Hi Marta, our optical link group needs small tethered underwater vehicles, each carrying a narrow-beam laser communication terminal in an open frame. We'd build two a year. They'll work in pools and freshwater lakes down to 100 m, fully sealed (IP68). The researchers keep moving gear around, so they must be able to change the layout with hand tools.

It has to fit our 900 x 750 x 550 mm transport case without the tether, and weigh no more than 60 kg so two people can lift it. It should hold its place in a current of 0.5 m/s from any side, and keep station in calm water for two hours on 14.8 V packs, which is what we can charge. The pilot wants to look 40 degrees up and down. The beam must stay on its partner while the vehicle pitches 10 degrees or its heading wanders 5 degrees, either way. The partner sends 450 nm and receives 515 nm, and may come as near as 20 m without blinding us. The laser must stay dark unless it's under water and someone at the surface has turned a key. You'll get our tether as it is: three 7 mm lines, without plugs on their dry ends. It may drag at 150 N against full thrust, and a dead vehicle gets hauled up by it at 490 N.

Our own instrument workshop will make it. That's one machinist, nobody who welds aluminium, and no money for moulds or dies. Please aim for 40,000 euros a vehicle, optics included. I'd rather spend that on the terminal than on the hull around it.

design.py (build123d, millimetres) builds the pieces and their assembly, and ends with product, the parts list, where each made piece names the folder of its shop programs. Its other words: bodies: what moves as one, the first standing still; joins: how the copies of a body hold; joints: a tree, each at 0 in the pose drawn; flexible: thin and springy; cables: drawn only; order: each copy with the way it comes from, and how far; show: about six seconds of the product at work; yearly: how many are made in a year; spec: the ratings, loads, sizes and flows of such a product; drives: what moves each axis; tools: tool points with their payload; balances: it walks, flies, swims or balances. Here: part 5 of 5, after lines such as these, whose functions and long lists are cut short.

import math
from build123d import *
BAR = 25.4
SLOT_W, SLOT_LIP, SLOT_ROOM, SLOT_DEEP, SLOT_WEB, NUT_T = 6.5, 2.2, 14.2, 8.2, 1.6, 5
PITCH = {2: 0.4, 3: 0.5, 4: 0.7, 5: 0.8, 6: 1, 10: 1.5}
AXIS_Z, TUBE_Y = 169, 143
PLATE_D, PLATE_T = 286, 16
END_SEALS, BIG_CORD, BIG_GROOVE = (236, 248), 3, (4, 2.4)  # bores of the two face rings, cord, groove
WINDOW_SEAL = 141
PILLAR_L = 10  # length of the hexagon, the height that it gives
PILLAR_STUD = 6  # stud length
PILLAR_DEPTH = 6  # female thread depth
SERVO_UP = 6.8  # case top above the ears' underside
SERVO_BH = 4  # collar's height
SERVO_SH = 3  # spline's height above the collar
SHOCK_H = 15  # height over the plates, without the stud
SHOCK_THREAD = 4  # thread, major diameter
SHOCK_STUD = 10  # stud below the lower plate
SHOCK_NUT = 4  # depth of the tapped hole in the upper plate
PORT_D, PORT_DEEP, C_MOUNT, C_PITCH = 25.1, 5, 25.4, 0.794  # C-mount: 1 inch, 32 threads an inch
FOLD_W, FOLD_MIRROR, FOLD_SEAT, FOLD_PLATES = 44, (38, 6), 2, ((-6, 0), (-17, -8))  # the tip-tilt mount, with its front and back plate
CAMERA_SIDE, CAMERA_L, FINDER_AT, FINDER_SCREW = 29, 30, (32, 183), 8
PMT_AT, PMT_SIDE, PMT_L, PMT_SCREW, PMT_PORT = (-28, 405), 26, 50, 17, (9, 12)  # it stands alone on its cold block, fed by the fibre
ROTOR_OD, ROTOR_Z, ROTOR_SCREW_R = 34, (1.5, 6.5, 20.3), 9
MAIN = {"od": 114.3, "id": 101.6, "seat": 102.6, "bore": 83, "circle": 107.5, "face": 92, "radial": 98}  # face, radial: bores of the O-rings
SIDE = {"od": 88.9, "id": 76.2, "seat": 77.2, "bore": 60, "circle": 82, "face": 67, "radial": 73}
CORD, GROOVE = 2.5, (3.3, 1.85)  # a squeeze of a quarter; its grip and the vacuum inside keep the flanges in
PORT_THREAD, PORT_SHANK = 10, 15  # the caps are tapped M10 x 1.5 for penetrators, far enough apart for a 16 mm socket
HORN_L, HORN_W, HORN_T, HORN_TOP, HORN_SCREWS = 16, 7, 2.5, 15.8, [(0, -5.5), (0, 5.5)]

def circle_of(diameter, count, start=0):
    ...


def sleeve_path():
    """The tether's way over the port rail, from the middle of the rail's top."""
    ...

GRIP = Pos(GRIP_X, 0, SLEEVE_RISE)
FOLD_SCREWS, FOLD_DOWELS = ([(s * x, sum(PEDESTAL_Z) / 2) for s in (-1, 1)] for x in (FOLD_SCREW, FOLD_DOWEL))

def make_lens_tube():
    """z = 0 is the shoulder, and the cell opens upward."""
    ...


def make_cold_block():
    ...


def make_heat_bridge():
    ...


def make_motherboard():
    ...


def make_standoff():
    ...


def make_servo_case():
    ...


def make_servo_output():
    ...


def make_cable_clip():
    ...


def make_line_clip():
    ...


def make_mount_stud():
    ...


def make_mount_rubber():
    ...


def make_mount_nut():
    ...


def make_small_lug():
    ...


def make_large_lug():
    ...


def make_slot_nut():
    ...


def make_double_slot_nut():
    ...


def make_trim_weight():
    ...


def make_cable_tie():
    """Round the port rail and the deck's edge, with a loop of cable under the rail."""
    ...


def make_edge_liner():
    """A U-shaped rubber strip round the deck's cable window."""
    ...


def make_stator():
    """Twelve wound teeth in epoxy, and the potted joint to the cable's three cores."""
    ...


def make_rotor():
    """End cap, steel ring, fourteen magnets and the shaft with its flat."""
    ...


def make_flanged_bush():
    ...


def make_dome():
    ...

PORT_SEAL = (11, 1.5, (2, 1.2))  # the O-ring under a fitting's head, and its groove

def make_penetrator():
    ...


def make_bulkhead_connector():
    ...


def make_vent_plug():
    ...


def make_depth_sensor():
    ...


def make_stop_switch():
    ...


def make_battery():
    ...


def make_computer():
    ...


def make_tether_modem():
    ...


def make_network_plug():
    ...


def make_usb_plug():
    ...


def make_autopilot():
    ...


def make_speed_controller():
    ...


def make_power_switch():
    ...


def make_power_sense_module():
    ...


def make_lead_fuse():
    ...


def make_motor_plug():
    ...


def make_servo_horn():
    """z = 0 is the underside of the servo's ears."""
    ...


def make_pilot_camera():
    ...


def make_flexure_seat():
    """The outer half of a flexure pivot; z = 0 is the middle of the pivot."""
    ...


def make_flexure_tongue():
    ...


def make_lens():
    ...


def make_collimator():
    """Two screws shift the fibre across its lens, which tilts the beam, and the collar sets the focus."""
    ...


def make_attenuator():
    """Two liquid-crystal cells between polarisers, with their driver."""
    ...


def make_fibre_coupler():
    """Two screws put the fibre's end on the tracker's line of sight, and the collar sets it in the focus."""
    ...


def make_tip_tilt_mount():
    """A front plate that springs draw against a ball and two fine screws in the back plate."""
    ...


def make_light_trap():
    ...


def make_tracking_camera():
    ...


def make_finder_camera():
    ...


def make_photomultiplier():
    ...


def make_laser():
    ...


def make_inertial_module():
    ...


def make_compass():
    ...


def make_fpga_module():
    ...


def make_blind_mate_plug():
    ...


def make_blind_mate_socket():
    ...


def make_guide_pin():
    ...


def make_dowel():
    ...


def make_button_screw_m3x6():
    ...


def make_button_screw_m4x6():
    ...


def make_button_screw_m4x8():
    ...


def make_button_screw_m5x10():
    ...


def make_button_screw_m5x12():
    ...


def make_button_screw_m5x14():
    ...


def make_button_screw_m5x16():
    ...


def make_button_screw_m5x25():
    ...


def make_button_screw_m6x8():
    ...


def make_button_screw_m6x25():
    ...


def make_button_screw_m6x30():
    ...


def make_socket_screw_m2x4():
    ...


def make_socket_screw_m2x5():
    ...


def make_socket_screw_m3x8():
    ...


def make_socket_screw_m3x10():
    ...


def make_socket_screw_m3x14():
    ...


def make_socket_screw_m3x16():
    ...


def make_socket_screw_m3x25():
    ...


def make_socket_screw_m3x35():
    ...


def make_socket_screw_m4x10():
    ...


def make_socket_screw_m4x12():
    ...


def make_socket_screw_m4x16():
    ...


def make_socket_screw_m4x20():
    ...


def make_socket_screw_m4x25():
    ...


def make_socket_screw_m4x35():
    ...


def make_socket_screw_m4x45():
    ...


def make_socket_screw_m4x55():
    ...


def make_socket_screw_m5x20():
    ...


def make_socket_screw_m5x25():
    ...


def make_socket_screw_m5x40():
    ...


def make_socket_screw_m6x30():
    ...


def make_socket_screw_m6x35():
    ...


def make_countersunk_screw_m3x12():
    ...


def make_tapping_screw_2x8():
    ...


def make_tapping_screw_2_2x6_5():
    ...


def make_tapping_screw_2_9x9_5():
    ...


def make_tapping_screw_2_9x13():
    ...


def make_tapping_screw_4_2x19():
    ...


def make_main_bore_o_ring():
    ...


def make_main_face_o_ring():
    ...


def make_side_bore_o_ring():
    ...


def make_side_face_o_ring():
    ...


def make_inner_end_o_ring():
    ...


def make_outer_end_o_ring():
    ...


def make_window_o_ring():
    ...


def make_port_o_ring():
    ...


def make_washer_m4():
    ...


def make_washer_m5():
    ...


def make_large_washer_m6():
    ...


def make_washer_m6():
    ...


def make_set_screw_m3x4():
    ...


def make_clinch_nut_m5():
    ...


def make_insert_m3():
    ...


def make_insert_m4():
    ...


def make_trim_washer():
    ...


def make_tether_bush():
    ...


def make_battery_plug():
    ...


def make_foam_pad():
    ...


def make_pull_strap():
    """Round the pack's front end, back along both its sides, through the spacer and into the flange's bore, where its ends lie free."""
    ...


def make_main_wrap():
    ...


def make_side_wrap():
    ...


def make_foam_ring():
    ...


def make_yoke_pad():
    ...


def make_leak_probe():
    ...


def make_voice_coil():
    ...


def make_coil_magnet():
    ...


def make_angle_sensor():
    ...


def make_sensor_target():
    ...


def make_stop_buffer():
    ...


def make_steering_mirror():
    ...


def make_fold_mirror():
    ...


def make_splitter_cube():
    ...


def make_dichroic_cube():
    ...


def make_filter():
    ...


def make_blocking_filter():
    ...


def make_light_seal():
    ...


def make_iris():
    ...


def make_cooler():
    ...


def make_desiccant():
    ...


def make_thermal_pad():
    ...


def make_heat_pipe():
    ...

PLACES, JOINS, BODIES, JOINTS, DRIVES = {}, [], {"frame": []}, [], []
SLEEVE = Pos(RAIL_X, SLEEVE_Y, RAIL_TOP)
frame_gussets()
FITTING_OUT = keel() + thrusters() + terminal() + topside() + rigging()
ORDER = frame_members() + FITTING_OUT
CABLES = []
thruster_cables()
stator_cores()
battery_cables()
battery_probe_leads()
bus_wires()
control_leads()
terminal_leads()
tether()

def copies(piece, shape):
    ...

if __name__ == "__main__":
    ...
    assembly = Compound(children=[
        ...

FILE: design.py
        *copies("Lens tube", make_lens_tube()),  # Lens tube
        *copies("Cold block", make_cold_block()),  # Cold block
        *copies("Heat bridge", make_heat_bridge()),  # Heat bridge
        *copies("Motherboard", make_motherboard()),  # Motherboard
        *copies("Button screw M3x6", make_button_screw_m3x6()),  # Button screw M3x6
        *copies("Button screw M4x6", make_button_screw_m4x6()),  # Button screw M4x6
        *copies("Button screw M4x8", make_button_screw_m4x8()),  # Button screw M4x8
        *copies("Button screw M5x10", make_button_screw_m5x10()),  # Button screw M5x10
        *copies("Button screw M5x12", make_button_screw_m5x12()),  # Button screw M5x12
        *copies("Button screw M5x14", make_button_screw_m5x14()),  # Button screw M5x14
        *copies("Button screw M5x16", make_button_screw_m5x16()),  # Button screw M5x16
        *copies("Button screw M5x25", make_button_screw_m5x25()),  # Button screw M5x25
        *copies("Button screw M6x8", make_button_screw_m6x8()),  # Button screw M6x8
        *copies("Button screw M6x25", make_button_screw_m6x25()),  # Button screw M6x25
        *copies("Button screw M6x30", make_button_screw_m6x30()),  # Button screw M6x30
        *copies("Socket screw M2x4", make_socket_screw_m2x4()),  # Socket screw M2x4
        *copies("Socket screw M2x5", make_socket_screw_m2x5()),  # Socket screw M2x5
        *copies("Socket screw M3x8", make_socket_screw_m3x8()),  # Socket screw M3x8
        *copies("Socket screw M3x10", make_socket_screw_m3x10()),  # Socket screw M3x10
        *copies("Socket screw M3x14", make_socket_screw_m3x14()),  # Socket screw M3x14
        *copies("Socket screw M3x16", make_socket_screw_m3x16()),  # Socket screw M3x16
        *copies("Socket screw M3x25", make_socket_screw_m3x25()),  # Socket screw M3x25
        *copies("Socket screw M3x35", make_socket_screw_m3x35()),  # Socket screw M3x35
        *copies("Socket screw M4x10", make_socket_screw_m4x10()),  # Socket screw M4x10
        *copies("Socket screw M4x12", make_socket_screw_m4x12()),  # Socket screw M4x12
        *copies("Socket screw M4x16", make_socket_screw_m4x16()),  # Socket screw M4x16
        *copies("Socket screw M4x20", make_socket_screw_m4x20()),  # Socket screw M4x20
        *copies("Socket screw M4x25", make_socket_screw_m4x25()),  # Socket screw M4x25
        *copies("Socket screw M4x35", make_socket_screw_m4x35()),  # Socket screw M4x35
        *copies("Socket screw M4x45", make_socket_screw_m4x45()),  # Socket screw M4x45
        *copies("Socket screw M4x55", make_socket_screw_m4x55()),  # Socket screw M4x55
        *copies("Socket screw M5x20", make_socket_screw_m5x20()),  # Socket screw M5x20
        *copies("Socket screw M5x25", make_socket_screw_m5x25()),  # Socket screw M5x25
        *copies("Socket screw M5x40", make_socket_screw_m5x40()),  # Socket screw M5x40
        *copies("Socket screw M6x30", make_socket_screw_m6x30()),  # Socket screw M6x30
        *copies("Socket screw M6x35", make_socket_screw_m6x35()),  # Socket screw M6x35
        *copies("Countersunk screw M3x12", make_countersunk_screw_m3x12()),  # Countersunk screw M3x12
        *copies("Tapping screw 2x8", make_tapping_screw_2x8()),  # Tapping screw 2x8
        *copies("Tapping screw 2.2x6.5", make_tapping_screw_2_2x6_5()),  # Tapping screw 2.2x6.5
        *copies("Tapping screw 2.9x9.5", make_tapping_screw_2_9x9_5()),  # Tapping screw 2.9x9.5
        *copies("Tapping screw 2.9x13", make_tapping_screw_2_9x13()),  # Tapping screw 2.9x13
        *copies("Tapping screw 4.2x19", make_tapping_screw_4_2x19()),  # Tapping screw 4.2x19
        *copies("Main bore O-ring", make_main_bore_o_ring()),  # Main bore O-ring
        *copies("Main face O-ring", make_main_face_o_ring()),  # Main face O-ring
        *copies("Side bore O-ring", make_side_bore_o_ring()),  # Side bore O-ring
        *copies("Side face O-ring", make_side_face_o_ring()),  # Side face O-ring

        *copies("Inner end O-ring", make_inner_end_o_ring()),  # Inner end O-ring
        *copies("Outer end O-ring", make_outer_end_o_ring()),  # Outer end O-ring
        *copies("Window O-ring", make_window_o_ring()),  # Window O-ring
        *copies("Port O-ring", make_port_o_ring()),  # Port O-ring
        *copies("Washer M4", make_washer_m4()),  # Washer M4
        *copies("Washer M5", make_washer_m5()),  # Washer M5
        *copies("Large washer M6", make_large_washer_m6()),  # Large washer M6
        *copies("Washer M6", make_washer_m6()),  # Washer M6
        *copies("Set screw M3x4", make_set_screw_m3x4()),  # Set screw M3x4
        *copies("Clinch nut M5", make_clinch_nut_m5()),  # Clinch nut M5
        *copies("Insert M3", make_insert_m3()),  # Insert M3
        *copies("Insert M4", make_insert_m4()),  # Insert M4
        *copies("Slot nut", make_slot_nut()),  # Slot nut
        *copies("Double slot nut", make_double_slot_nut()),  # Double slot nut
        *copies("Trim weight", make_trim_weight()),  # Trim weight
        *copies("Trim washer", make_trim_washer()),  # Trim washer
        *copies("Cable tie", make_cable_tie()),  # Cable tie
        *copies("Cable clip", make_cable_clip()),  # Cable clip
        *copies("Line clip", make_line_clip()),  # Line clip
        *copies("Edge liner", make_edge_liner()),  # Edge liner
        *copies("Main wrap", make_main_wrap()),  # Main wrap
        *copies("Side wrap", make_side_wrap()),  # Side wrap
        *copies("Tether bush", make_tether_bush()),  # Tether bush
        *copies("Stator", make_stator()),  # Stator
        *copies("Rotor", make_rotor()),  # Rotor
        *copies("Flanged bush", make_flanged_bush()),  # Flanged bush
        *copies("Dome", make_dome()),  # Dome
        *copies("Penetrator", make_penetrator()),  # Penetrator
        *copies("Bulkhead connector", make_bulkhead_connector()),  # Bulkhead connector
        *copies("Vent plug", make_vent_plug()),  # Vent plug
        *copies("Depth sensor", make_depth_sensor()),  # Depth sensor
        *copies("Stop switch", make_stop_switch()),  # Stop switch
        *copies("Battery", make_battery()),  # Battery
        *copies("Battery plug", make_battery_plug()),  # Battery plug
        *copies("Foam pad", make_foam_pad()),  # Foam pad
        *copies("Foam ring", make_foam_ring()),  # Foam ring
        *copies("Pull strap", make_pull_strap()),  # Pull strap
        *copies("Small lug", make_small_lug()),  # Small lug
        *copies("Large lug", make_large_lug()),  # Large lug
        *copies("Computer", make_computer()),  # Computer
        *copies("Tether modem", make_tether_modem()),  # Tether modem
        *copies("Autopilot", make_autopilot()),  # Autopilot
        *copies("Compass", make_compass()),  # Compass
        *copies("Speed controller", make_speed_controller()),  # Speed controller
        *copies("Yoke pad", make_yoke_pad()),  # Yoke pad
        *copies("Power switch", make_power_switch()),  # Power switch
        *copies("Power sense module", make_power_sense_module()),  # Power sense module
        *copies("Lead fuse", make_lead_fuse()),  # Lead fuse
        *copies("Motor plug", make_motor_plug()),  # Motor plug
        *copies("Network plug", make_network_plug()),  # Network plug
        *copies("USB plug", make_usb_plug()),  # USB plug
        *copies("Leak probe", make_leak_probe()),  # Leak probe
        *copies("Servo case", make_servo_case()),  # Servo case
        *copies("Servo output", make_servo_output()),  # Servo output
        *copies("Servo horn", make_servo_horn()),  # Servo horn
        *copies("Pilot camera", make_pilot_camera()),  # Pilot camera
        *copies("Flexure seat", make_flexure_seat()),  # Flexure seat
        *copies("Flexure tongue", make_flexure_tongue()),  # Flexure tongue
        *copies("Voice coil", make_voice_coil()),  # Voice coil
        *copies("Coil magnet", make_coil_magnet()),  # Coil magnet
        *copies("Angle sensor", make_angle_sensor()),  # Angle sensor
        *copies("Sensor target", make_sensor_target()),  # Sensor target
        *copies("Stop buffer", make_stop_buffer()),  # Stop buffer
        *copies("Steering mirror", make_steering_mirror()),  # Steering mirror
        *copies("Fold mirror", make_fold_mirror()),  # Fold mirror
        *copies("Tip-tilt mount", make_tip_tilt_mount()),  # Tip-tilt mount
        *copies("Splitter cube", make_splitter_cube()),  # Splitter cube
        *copies("Dichroic cube", make_dichroic_cube()),  # Dichroic cube
        *copies("Light trap", make_light_trap()),  # Light trap
        *copies("Filter", make_filter()),  # Filter
        *copies("Blocking filter", make_blocking_filter()),  # Blocking filter
        *copies("Lens", make_lens()),  # Lens
        *copies("Iris", make_iris()),  # Iris
        *copies("Light seal", make_light_seal()),  # Light seal
        *copies("Collimator", make_collimator()),  # Collimator
        *copies("Attenuator", make_attenuator()),  # Attenuator
        *copies("Fibre coupler", make_fibre_coupler()),  # Fibre coupler
        *copies("Tracking camera", make_tracking_camera()),  # Tracking camera
        *copies("Finder camera", make_finder_camera()),  # Finder camera
        *copies("Photomultiplier", make_photomultiplier()),  # Photomultiplier
        *copies("Cooler", make_cooler()),  # Cooler
        *copies("Laser", make_laser()),  # Laser
        *copies("Inertial module", make_inertial_module()),  # Inertial module
        *copies("Desiccant", make_desiccant()),  # Desiccant
        *copies("FPGA module", make_fpga_module()),  # FPGA module
        *copies("Thermal pad", make_thermal_pad()),  # Thermal pad
        *copies("Heat pipe", make_heat_pipe()),  # Heat pipe
        *copies("Standoff", make_standoff()),  # Standoff
        *copies("Blind-mate plug", make_blind_mate_plug()),  # Blind-mate plug
        *copies("Blind-mate socket", make_blind_mate_socket()),  # Blind-mate socket
        *copies("Mount stud", make_mount_stud()),  # Mount stud
        *copies("Mount rubber", make_mount_rubber()),  # Mount rubber
        *copies("Mount nut", make_mount_nut()),  # Mount nut
        *copies("Guide pin", make_guide_pin()),  # Guide pin
        *copies("Dowel", make_dowel()),  # Dowel
    ])

ALLOY, SILVER, ANODISED, BLACK, BLUE = "aluminium 6061-T6", "anodised aluminium", "black anodised", "black plastic", "#4d6fa8 plastic"
MOTOR = "flooded brushless outrunner thruster motor, 6 to 20 V, 25 A, 350 W, shaft 4"
SERVO = "hobby servo micro 13 g, metal gears, 0.18 N m"
FLEXURE = "cantilever flexure pivot bearing 5 x 10, 30 degrees, 0.08 N mm a degree"
VOICE_COIL = "moving-magnet voice coil actuator 26 x 9, magnet 10 x 13, stroke 7, 5 V 0.5 A, 0.7 N"
RUBBER_MOUNT = "rubber buffer mount 15 x 15 M4, stud 10 mm and tapped hole"


def made(folder, material, finish):
    return {"folder": folder, "material": material, "finish": finish}


def stainless(name):
    return {"bought": name, "material": "stainless steel 316", "finish": "stainless steel"}


def nitrile(bore, cord):
    return {"bought": f"ORING {bore}x{cord}", "material": "rubber NBR", "finish": "black rubber"}


def unit(name, material, finish, grams, threads=()):
    return {"bought": name, "material": material, "finish": finish, "grams": grams, **({"threads": threads} if threads else {})}


def inside(d, start, rise):
    return {"male": False, "d": d, "pitch": PITCH[d], "from": list(start), "to": [start[0], start[1], start[2] + rise]}


def outside(d, end, pitch=None):
    return {"male": True, "d": d, "pitch": pitch or PITCH[d], "from": [0, 0, 0], "to": [0, 0, end]}


CLAMP_AT, MOUTH_AT = (SLEEVE * GRIP).position, sleeve_path().moved(SLEEVE) @ 1
M10_SHANK, C_NOSE = [outside(10, -PORT_SHANK)], [outside(C_MOUNT, -4, C_PITCH)]


def thrust(front_port, front_starboard, rear_port, rear_starboard, lift):
    turns = {"front port": -front_port, "front starboard": -front_starboard, "rear port": -rear_port, "rear starboard": -rear_starboard,
             "port lift": lift, "starboard lift": -lift}
    return {f"{name} propeller": 360 * n for name, n in turns.items()}


product = {
    "name": "Tethered ROV with a laser communication terminal",
    "yearly": 2,
    "pieces": {
        "Post": made("post", "aluminium 6063-T6", SILVER),
        "Side rail": made("side_rail", "aluminium 6063-T6", SILVER),
        "Lower cross rail": made("lower_cross_rail", "aluminium 6063-T6", SILVER),
        "Upper cross rail": made("upper_cross_rail", "aluminium 6063-T6", SILVER),
        "Gusset": made("gusset", "aluminium 6063-T6", SILVER),
        "Front bracket": made("front_bracket", "aluminium 5052-H32", SILVER),
        "Rear bracket": made("rear_bracket", "aluminium 5052-H32", SILVER),
        "Thruster plate": made("thruster_plate", "acetal (POM)", BLACK),
        "Side deck": made("side_deck", "PP", "#e0523c plastic"),
        "Centre deck": made("centre_deck", "aluminium 5052-H32", ANODISED),
        "Float cover": made("float_cover", "PA12", "#a9b4f0 plastic"),
        "Float core": made("float_core", "foam", "#d9cfa0 plastic"),
        "Trim foam": made("trim_foam", "foam", BLACK),
        "Hull saddle": made("hull_saddle", "acetal (POM)", BLACK),
        "Tether sleeve": made("tether_sleeve", "PA12", BLACK),
        "Tether clamp": made("tether_clamp", "PA12", BLACK),
        "Nozzle": made("nozzle", "PA12", BLACK),
        "Motor base": made("motor_base", "PA12", BLACK),
        "Bearing tube": made("bearing_tube", "stainless steel 316", "stainless steel"),
        "Nose cone": made("nose_cone", "PA12", BLACK),
        "Right propeller": made("right_propeller", "PA12", BLUE),
        "Left propeller": made("left_propeller", "PA12", BLUE),
        "Shaft collar": made("shaft_collar", "stainless steel 316", "stainless steel"),
        "Main tube": made("main_tube", "acrylic", "clear"),
        "Side tube": made("side_tube", "acrylic", "clear"),
        "Battery spacer": made("battery_spacer", "PVC", "dark grey plastic"),
        "Main flange": made("main_flange", ALLOY, ANODISED),
        "Side flange": made("side_flange", ALLOY, ANODISED),
        "Main cap": made("main_cap", ALLOY, ANODISED),
        "Side cap": made("side_cap", ALLOY, ANODISED),
        "Blind cap": made("blind_cap", ALLOY, ANODISED),
        "Dome ring": made("dome_ring", ALLOY, ANODISED),
        "Housing cradle": made("housing_cradle", "acetal (POM)", BLACK),
        "Housing clamp": made("housing_clamp", "acetal (POM)", BLACK),
        "Battery clamp": made("battery_clamp", "acetal (POM)", BLACK),
        "Electronics tray": made("electronics_tray", "PA12", BLACK),
        "Heat plate": made("heat_plate", ALLOY, "aluminium"),
        "Controller yoke": made("controller_yoke", ALLOY, "aluminium"),
        "Camera cradle": made("camera_cradle", "PA12", BLACK),
        "Bus bar": made("bus_bar", "copper", "copper"),
        "Supply board": made("supply_board", "FR4", "green plastic"),
        "Payload tube": made("payload_tube", "PVC", "#77797c plastic"),
        "Front plate": made("front_plate", ALLOY, ANODISED),
        "Back plate": made("back_plate", ALLOY, ANODISED),
        "Socket plate": made("socket_plate", ALLOY, ANODISED),
        "Window": made("window", "acrylic", "clear"),
        "Window gasket": made("window_gasket", "rubber NBR", "black rubber"),
        "Window ring": made("window_ring", ALLOY, ANODISED),
        "Optical bench": made("optical_bench", ALLOY, ANODISED),
        "Trim bar": made("trim_bar", "stainless steel 304", "stainless steel"),
        "Bench foot": made("bench_foot", ALLOY, ANODISED),
        "Bench rib": made("bench_rib", ALLOY, ANODISED),
        "Bulkhead": made("bulkhead", "acetal (POM)", BLACK),
        "Mirror frame": made("mirror_frame", ALLOY, ANODISED),
        "Mirror gimbal": made("mirror_gimbal", ALLOY, ANODISED),
        "Counterweight": made("counterweight", "brass C360", "brass"),
        "Mirror carrier": made("mirror_carrier", ALLOY, ANODISED),
        "Fold mount": made("fold_mount", ALLOY, ANODISED),
        "Splitter housing": made("splitter_housing", ALLOY, ANODISED),
        "Splitter cap": made("splitter_cap", ALLOY, ANODISED),
        "Lens tube": made("lens_tube", ALLOY, ANODISED),
        "Cold block": made("cold_block", ALLOY, "aluminium"),
        "Heat bridge": made("heat_bridge", ALLOY, "aluminium"),
        "Motherboard": made("motherboard", "FR4", "green plastic"),
        "Button screw M3x6": stainless("ISO7380 M3x6"),
        "Button screw M4x6": stainless("ISO7380 M4x6"),
        "Button screw M4x8": stainless("ISO7380 M4x8"),
        "Button screw M5x10": stainless("ISO7380 M5x10"),
        "Button screw M5x12": stainless("ISO7380 M5x12"),
        "Button screw M5x14": stainless("ISO7380 M5x14"),
        "Button screw M5x16": stainless("ISO7380 M5x16"),
        "Button screw M5x25": stainless("ISO7380 M5x25"),
        "Button screw M6x8": stainless("ISO7380 M6x8"),
        "Button screw M6x25": stainless("ISO7380 M6x25"),
        "Button screw M6x30": stainless("ISO7380 M6x30"),
        "Socket screw M2x4": stainless("ISO4762 M2x4"),
        "Socket screw M2x5": stainless("ISO4762 M2x5"),
        "Socket screw M3x8": stainless("ISO4762 M3x8"),
        "Socket screw M3x10": stainless("ISO4762 M3x10"),
        "Socket screw M3x14": stainless("ISO4762 M3x14"),
        "Socket screw M3x16": stainless("ISO4762 M3x16"),
        "Socket screw M3x25": stainless("ISO4762 M3x25"),
        "Socket screw M3x35": stainless("ISO4762 M3x35"),
        "Socket screw M4x10": stainless("ISO4762 M4x10"),
        "Socket screw M4x12": stainless("ISO4762 M4x12"),
        "Socket screw M4x16": stainless("ISO4762 M4x16"),
        "Socket screw M4x20": stainless("ISO4762 M4x20"),
        "Socket screw M4x25": stainless("ISO4762 M4x25"),
        "Socket screw M4x35": stainless("ISO4762 M4x35"),
        "Socket screw M4x45": stainless("ISO4762 M4x45"),
        "Socket screw M4x55": stainless("ISO4762 M4x55"),
        "Socket screw M5x20": stainless("ISO4762 M5x20"),
        "Socket screw M5x25": stainless("ISO4762 M5x25"),
        "Socket screw M5x40": stainless("ISO4762 M5x40"),
        "Socket screw M6x30": stainless("ISO4762 M6x30"),
        "Socket screw M6x35": stainless("ISO4762 M6x35"),
        "Countersunk screw M3x12": stainless("ISO10642 M3x12"),
        "Tapping screw 2x8": stainless("TAPPING 2x8"),
        "Tapping screw 2.2x6.5": stainless("TAPPING 2.2x6.5"),
        "Tapping screw 2.9x9.5": stainless("TAPPING 2.9x9.5"),
        "Tapping screw 2.9x13": stainless("TAPPING 2.9x13"),
        "Tapping screw 4.2x19": stainless("TAPPING 4.2x19"),
        "Main bore O-ring": nitrile(MAIN["radial"], CORD),
        "Main face O-ring": nitrile(MAIN["face"], CORD),
        "Side bore O-ring": nitrile(SIDE["radial"], CORD),
        "Side face O-ring": nitrile(SIDE["face"], CORD),
        "Inner end O-ring": nitrile(END_SEALS[0], BIG_CORD),
        "Outer end O-ring": nitrile(END_SEALS[1], BIG_CORD),
        "Window O-ring": nitrile(WINDOW_SEAL, BIG_CORD),
        "Port O-ring": nitrile(PORT_SEAL[0], PORT_SEAL[1]),
        "Washer M4": stainless("ISO7089 M4"),
        "Washer M5": stainless("ISO7089 M5"),
        "Large washer M6": unit("stainless large washer ISO 7093 M6, 18 x 1.6", "stainless steel 316", "stainless steel", 2.8),
        "Washer M6": stainless("ISO7089 M6"),
        "Set screw M3x4": stainless("ISO4026 M3x4"),
        "Clinch nut M5": stainless("CLINCH M5"),
        "Insert M3": {"bought": "INSERT M3x6"},
        "Insert M4": {"bought": "INSERT M4x8"},
        "Slot nut": unit("T-slot nut M5 for 1 inch profile, roll-in, with spring ball", "stainless steel 316", "stainless steel", 4.7,
                         [inside(5, (0, 0, -SLOT_LIP), -NUT_T)]),
        "Double slot nut": unit("double T-slot nut M5 for 1 inch profile, roll-in, with spring ball", "stainless steel 316", "stainless steel", 15,
                                [inside(5, (s * BAR / 2, 0, -SLOT_LIP), -NUT_T) for s in (-1, 1)]),
        "Trim weight": unit("rubber-cased steel trim weight 0.5 kg", "steel in rubber", BLACK, 500),
        "Trim washer": unit("spacer sleeve M5, 12 x 5, black, for further trim weights", "PA6", BLACK, 0.5),
        "Cable tie": unit("cable tie 3.6 x 200, black", "PA6", BLACK, 1),
        "Cable clip": {**unit("nylon P-clip 6 mm, 10 wide, M4, black", "pa6", BLACK, 0.65), "flexible": True},
        "Line clip": {**unit("nylon P-clip 15 mm, 12 wide, M5, black", "pa6", BLACK, 1.6), "flexible": True},
        "Edge liner": unit("rubber edge strip, U section for 5 mm sheet, 280 long", "rubber EPDM", "black rubber", 11),
        "Main wrap": unit("self-adhesive rubber strip 40 x 2, 365 long", "rubber EPDM", "black rubber", 34),
        "Side wrap": unit("self-adhesive rubber strip 40 x 2, 285 long", "rubber EPDM", "black rubber", 27),
        "Tether bush": unit("split rubber cable insert 21 x 40 with three 7 mm bores", "rubber EPDM", "black rubber", 11),
        "Stator": unit(MOTOR, "copper and steel in epoxy", "#2f6b4a plastic", 48),
        "Rotor": unit(MOTOR, "stainless steel 316", "stainless steel", 58,
                      [inside(3, (x, y, ROTOR_Z[0]), 5) for x, y in circle_of(2 * ROTOR_SCREW_R, 2)]),
        "Flanged bush": unit("flanged plain bush 4 x 5.5 x 4, flange 9.5, underwater grade, water uptake 0.1%", "PPS with solid lubricant",
                             "dark grey plastic", 0.15),
        "Dome": unit("optical acrylic dome port, 4 inch series, 100 m", "acrylic", "clear", 72),
        "Penetrator": unit("compression-gland cable penetrator M10 for 6.3 mm cable, 100 m", "aluminium 6061-T6", "#b02a22 paint", 7, M10_SHANK),
        "Bulkhead connector": unit("underwater bulkhead connector M10, 8 keyed contacts 5 A, with its moulded plug", "rubber CR", "black rubber", 35,
                                   M10_SHANK),
        "Vent plug": unit("vent plug M10 with pressure relief valve, also the vacuum port", "aluminium 6061-T6", "#b02a22 paint", 9, M10_SHANK),
        "Depth sensor": unit("depth sensor 30 bar, I2C, 3.3 V, M10", "aluminium 6061-T6", "#b02a22 paint", 9, M10_SHANK),
        "Stop switch": unit("sealed rotary stop switch M10, 5 A, also the vacuum port", "aluminium 6061-T6", "#b02a22 paint", 14, M10_SHANK),
        "Battery": unit("lithium-ion battery 14.8 V 18 Ah with protection board, thermistor and 80 A fuse", "cells in PVC", "#30363d plastic", 1150),
        "Battery plug": unit("keyed battery plug and socket XT90, 90 A, mated", "PA6", "#f0d040 plastic", 15),
        "Foam pad": unit("self-adhesive foam pad 20 x 15 x 1.2 with a PTFE facing", "foam", "white plastic", 0.1),
        "Foam ring": unit("self-adhesive foam washer 72 x 60 x 4", "foam", "black rubber", 0.6),
        "Pull strap": {**unit("self-adhesive polyester pull tape 20 x 0.4, 660 long", "PET", BLACK, 6), "flexible": True},
        "Small lug": unit("insulated ring terminal 2.5 mm2, M4", "copper, tinned", "tin", 1.4),
        "Large lug": unit("insulated tube lug 25 mm2, M6", "copper, tinned", "tin", 9),
        "Computer": unit("single-board companion computer 85 x 56, 5 V 1.2 A", "FR4", "green plastic", 45),
        "Tether modem": unit("two-wire Ethernet tether interface board, 5 V 0.5 A", "FR4", "#20489a plastic", 30),
        "Autopilot": unit("multirotor autopilot with gyros, CAN and 14 PWM outputs, 5 V", "ABS", BLACK, 38),
        "Compass": unit("three-axis compass module, CAN, 5 V 0.05 A", "ABS", BLACK, 10),
        "Speed controller": unit("reversing sensorless brushless speed controller 7 to 26 V 30 A in a heat spreader", "aluminium 6061-T6",
                                 "#20489a paint", 16),
        "Yoke pad": unit("self-adhesive silicone pad 26 x 10 x 2, 50 Shore A", "silicone rubber", "grey rubber", 0.6),
        "Power switch": unit("solid-state battery switch 26 V 160 A with two ideal-diode inputs, a remote input and screw clamps",
                             "aluminium 6061-T6", ANODISED, 85),
        "Power sense module": unit("power sense module 200 A, Hall sensor and voltage divider, analogue outputs", "PA6", BLACK, 30),
        "Lead fuse": unit("self-adhesive in-line holder with mini blade fuse 7.5 A, 32 V", "PA6", BLACK, 4),
        "Motor plug": unit("keyed three-pole motor plug and socket, 30 A, mated", "PA6", "#f0d040 plastic", 4),
        "Network plug": unit("RJ45 plug of a slim patch lead", "PC", "grey plastic", 2),
        "USB plug": unit("moulded right-angle USB-A plug", "PVC", BLACK, 4),
        "Leak probe": unit("self-adhesive sponge leak probe, two contacts", "FR4", "white plastic", 0.5),
        "Servo case": unit(SERVO, "pa6, glass-filled", BLACK, 12.7),
        "Servo output": unit(SERVO, "brass", "brass", 0.69, [inside(2, (0, 0, SERVO_UP + SERVO_BH + SERVO_SH), -SERVO_SH - 1)]),
        "Servo horn": unit("two-armed aluminium servo horn, 21 teeth, tapped M2", "aluminium 6061-T6", "aluminium", 0.8,
                           [inside(2, (x, y, HORN_TOP), -HORN_T) for x, y in HORN_SCREWS]),
        "Pilot camera": unit("low-light USB board camera 32 x 32 with M12 lens, 5 V 0.2 A", "FR4", BLACK, 17),
        "Flexure seat": unit(FLEXURE, "stainless steel 420", "stainless steel", 0.5),
        "Flexure tongue": unit(FLEXURE, "stainless steel 420", "stainless steel", 0.6),
        "Voice coil": unit(VOICE_COIL, "copper", "copper", 15.5),
        "Coil magnet": unit(VOICE_COIL, "neodymium", "nickel", 7.7),
        "Angle sensor": unit("reflective optical distance sensor, 4 to 15 mm, analogue, 3.3 V", "PC", BLACK, 0.5),
        "Sensor target": unit("self-adhesive matt white reflector disc 10 x 0.3", "PET", "white plastic", 0.05),
        "Stop buffer": unit("rubber buffer 6 x 14, 60 Shore A", "rubber NBR", "black rubber", 0.5),
        "Steering mirror": unit("front-surface mirror 45 x 5", "glass", "chrome", 18),
        "Fold mirror": unit("front-surface mirror 38 x 6", "glass", "chrome", 15),
        "Tip-tilt mount": unit("kinematic mirror mount 44 x 44, two lockable fine screws, 4 degrees", "aluminium 6061-T6", ANODISED, 70,
                               [{**inside(4, (x, -FOLD_W / 2, z), 0), "to": [x, 9 - FOLD_W / 2, z]} for x, z in FOLD_SCREWS]),
        "Splitter cube": unit("beam splitter cube 20 mm, 90 : 10 at 450 nm, anti-reflection coated", "glass", "clear", 20),
        "Dichroic cube": unit("dichroic cube 20 mm, reflects 99% at 515 nm, passes 450 nm, anti-reflection coated", "glass", "clear", 20),
        "Light trap": unit("light trap 28 x 16, black cone, spigot 25", "aluminium 6061-T6", ANODISED, 18),
        "Filter": unit("mounted band-pass filter 450 nm, 3 nm wide, OD 6 at 515 nm, 20 x 5", "glass", "#3050c0 plastic", 4),
        "Blocking filter": unit("mounted short-pass filter 475 nm, OD 6 at 515 nm, 20 x 3", "glass", "#3050c0 plastic", 2.4),
        "Lens": unit("mounted achromat 20 mm, f 75", "glass", "clear", 4),
        "Iris": unit("fixed iris 20 x 1, opening 14", "stainless steel 304", "blackened steel", 1.3),
        "Light seal": unit("self-adhesive black foam washer 30 x 21 x 3", "foam", "black rubber", 0.2),
        "Collimator": unit("fibre collimator 515 nm with lockable tip, tilt (2 degrees) and focus, C-mount", "aluminium 6061-T6", "aluminium", 40,
                           C_NOSE),
        "Attenuator": unit("two-stage liquid-crystal attenuator 450 nm, 0 to 60 dB, dark when unpowered, with driver, analogue input, C-mount, 5 V 0.03 A",
                           "aluminium 6061-T6", ANODISED, 35, C_NOSE),
        "Fibre coupler": unit("FC fibre port with lockable x, y and focus, C-mount", "aluminium 6061-T6", "aluminium", 40, C_NOSE),
        "Tracking camera": unit("tracking camera 29 x 29, 1000 frames a second, MIPI CSI-2, C-mount nose with lockable focus ring, 5 V 0.5 A",
                                "aluminium 6061-T6", "#27508c paint", 55, C_NOSE),
        "Finder camera": unit("wide-angle acquisition camera 29 x 29 with lens and 450 nm filter, MIPI CSI-2, 5 V 0.5 A", "aluminium 6061-T6", ANODISED, 65,
                              [inside(3, (0, s * FINDER_SCREW, 0), 7) for s in (-1, 1)]),
        "Photomultiplier": unit("photon-counting photomultiplier head with FC fibre input, high-voltage supply, discriminator and over-light cut-off, "
                                "3 V pulses into 50 ohm, 5 V 0.1 A", "aluminium 6061-T6", ANODISED, 85,
                                [inside(4, (0, s * PMT_SCREW, 0), 9) for s in (-1, 1)]),
        "Cooler": unit("thermoelectric cooler 25 x 25, 5 V 1 A", "ceramic", "white plastic", 12),
        "Laser": unit("fibre-coupled laser module 515 nm, 0.05 to 50 mW by an analogue input, with isolator, driver and modulator, 5 V 0.8 A",
                      "aluminium 6061-T6", "#c8a040 paint", 150),
        "Inertial module": unit("gyro and accelerometer module, SPI, 5 V 0.05 A", "aluminium 6061-T6", "aluminium", 16),
        "Desiccant": unit("self-adhesive silica gel cartridge 20 g", "PC", "white plastic", 24),
        "FPGA module": unit("FPGA module with Ethernet PHY and two MIPI camera sockets, in its two socket rows, 5 V 3 W", "FR4", "#1f5c38 plastic", 14),
        "Thermal pad": unit("self-adhesive acrylic thermal pad 20 x 20 x 2.5, 3 W/mK", "rubber", "grey rubber", 2.5),
        "Heat pipe": unit("copper heat pipe 6 x 350, 30 W", "copper", "copper", 36),
        "Standoff": unit("male-female hexagon standoff M3 x 10 + 6, 5.5 across flats, brass", "brass", "brass", 2.23,
                         [{**outside(3, -PILLAR_STUD), "from": [0, 0, -0.75]}, inside(3, (0, 0, PILLAR_L), -PILLAR_DEPTH)]),
        "Blind-mate plug": unit("blind-mate rack plug, 4 power and 20 signal contacts", "PBT-GF30", BLACK, 26),
        "Blind-mate socket": unit("blind-mate rack socket, floating insert, 4 power and 20 signal contacts", "PBT-GF30", BLACK, 28),
        "Mount stud": unit(RUBBER_MOUNT, "steel, zinc plated", "zinc steel", 2.9, [outside(SHOCK_THREAD, -SHOCK_STUD)]),
        "Mount rubber": {**unit(RUBBER_MOUNT, "rubber, 55 shore a", "black rubber", 2.4), "flexible": True},
        "Mount nut": unit(RUBBER_MOUNT, "steel, zinc plated", "zinc steel", 2.3, [inside(SHOCK_THREAD, (0, 0, SHOCK_H), -SHOCK_NUT)]),
        "Guide pin": stainless("ISO2338 6x45"),
        "Dowel": stainless("ISO2338 3x12"),
    },
    "bodies": BODIES,
    "joins": JOINS,
    "joints": JOINTS,
    "drives": DRIVES,
    # It swims: in fresh water it floats level and 0.2 kg light, with its centre of mass 17 mm under that of the water that it displaces:
    # 0.15 N m a degree; the neutral tether lies slack while the beam is held.
    "balances": True,
    "tools": [{"on": "Window-1", "at": [0, TUBE_Y - PLATE_T, AXIS_Z], "payload_kg": 0}],  # the beam leaves here; it carries no load
    # 14.8 V: two batteries of 18 Ah, each with an 80 A fuse, an XT90 plug and two 8 mm2 cores to its own diode input of the power switch (160 A).
    #   Feeds of 25 mm2, which bear the 153 A of all drives, go on to the bus bars, plus through the power sense module. Its lead gives the
    #   autopilot amps and volts: it keeps the sum under 60 A, and warns at 13.2 V. Holding station takes 15 A, and so lasts two hours.
    #   Six thrusters, 25 A at most: each has a 30 A speed controller on two 2.5 mm2 wires, a PWM lead from the autopilot, and a three-core cable
    #   with a motor plug; its cores are 1.3 mm2 (16 AWG) in thin ETFE, cooled by the water. Switch and controllers lie on the heat plate:
    #   8 W at 60 A, 13 K over the wet flange.
    # 14.8 V behind a 7.5 A fuse at the plus bar: the supply board.
    #   5 V, 3 A, behind a 2 A fuse: tilt servo 0.8 A stalled, with its PWM lead from the autopilot; modem 0.5 A; computer 1.2 A, which feeds pilot
    #   camera 0.2 A and autopilot 0.3 A by their USB leads. Depth sensor (I2C) and leak alarm go to the autopilot; the modem talks to the
    #   computer by its patch lead, and to the surface on the orange line. The alarm has three probes in parallel: one in the main tube, and one in
    #   each battery tube, which comes by a tail and the spare pair of the link cable's plug.
    # 14.8 V, 2.4 A, filtered behind a 4 A fuse on the supply board: link cable, back plate, blind-mate pair, motherboard. There:
    #   5 V, 3 A for the FPGA modules 1.2 A, the two cameras 1 A (their frames go to a module by MIPI leads).1 A (its pulses by a
    #   coaxial lead into 51 ohm), attenuator, compass and inertial module; 3.3 V for the angle sensors (MCP3202) and for the converter (MCP4822)
    #   by which the modem sets attenuator and laser power from the count rates at both ends; the attenuator starts dark;
    #   5 V, 5 A for the mirror's four coils 2 A at most (two MOSFET bridges), cooler 1 A (a MOSFET) and laser 0.8 A.
    #   The link cable also carries CAN to the autopilot: the terminal asks it to turn or rise when the mirror nears its limit, and reads the depth.
    #   The compass inside the back plate is on that bus, and gives the only heading. Either of the hull's two leak probes makes the modem shut off
    #   laser and detector, and warn autopilot and surface.
    #   The yellow lines carry the terminal's Ethernet, through a transformer with surge clamps, and the laser's key.
    # Laser: its plus lead runs through a relay and a MOSFET. The key at the surface feeds the relay's 12 V coil, which no leak in the tether can
    #   pull in; the MOSFET fires only under half a metre of water or more.
    # Stop: the stop switch on the main cap opens the power switch, and so cuts every drive. The autopilot disarms on a leak in any housing, or a lost link.
    "cables": CABLES,
    "order": ORDER,
    "show": [
        {"move": {**thrust(0, 0, 0, 0, 2), "camera tilt": 40}, "seconds": 1, "steady": True},
        {"move": {**thrust(3, 3, 3, 3, 3), "camera tilt": -40}, "seconds": 1.5, "steady": True},
        {"move": {**thrust(5, 1, 5, 1, 4), "camera tilt": 0}, "seconds": 1, "steady": True},
        {"light": True, "seconds": 0.2},
        *[{"move": {**thrust(5 + k / 2, 1 - k / 2, 5 - k / 2, 1 + k / 2, 4 + k / 2), "mirror pan": pan, "mirror tilt": tilt}, "seconds": 0.4,
           "steady": True}
          for k, (pan, tilt) in enumerate([(1.5, 0), (0, 6), (-3, 0), (0, -12), (4, 0), (0, 12), (0, 0)], 1)],
    ],
    "spec": {
        "grams": 50000,
        "volts": 14.8, "ip": 68, "run_hours": 2,
        # the tether against full thrust, at clamp and mouth, and the dead vehicle hauled to the surface by it
        "loads": [{"on": "Tether sleeve-1", "newtons": newtons, "way": way, "at": list(point)} for newtons, way, point in
                  ((150, [1, 0, -1], CLAMP_AT), (150, [1, 0, -1], MOUTH_AT), (150, [0, 1, 0], MOUTH_AT), (490, [1, 0, 0], CLAMP_AT))],
    },
}
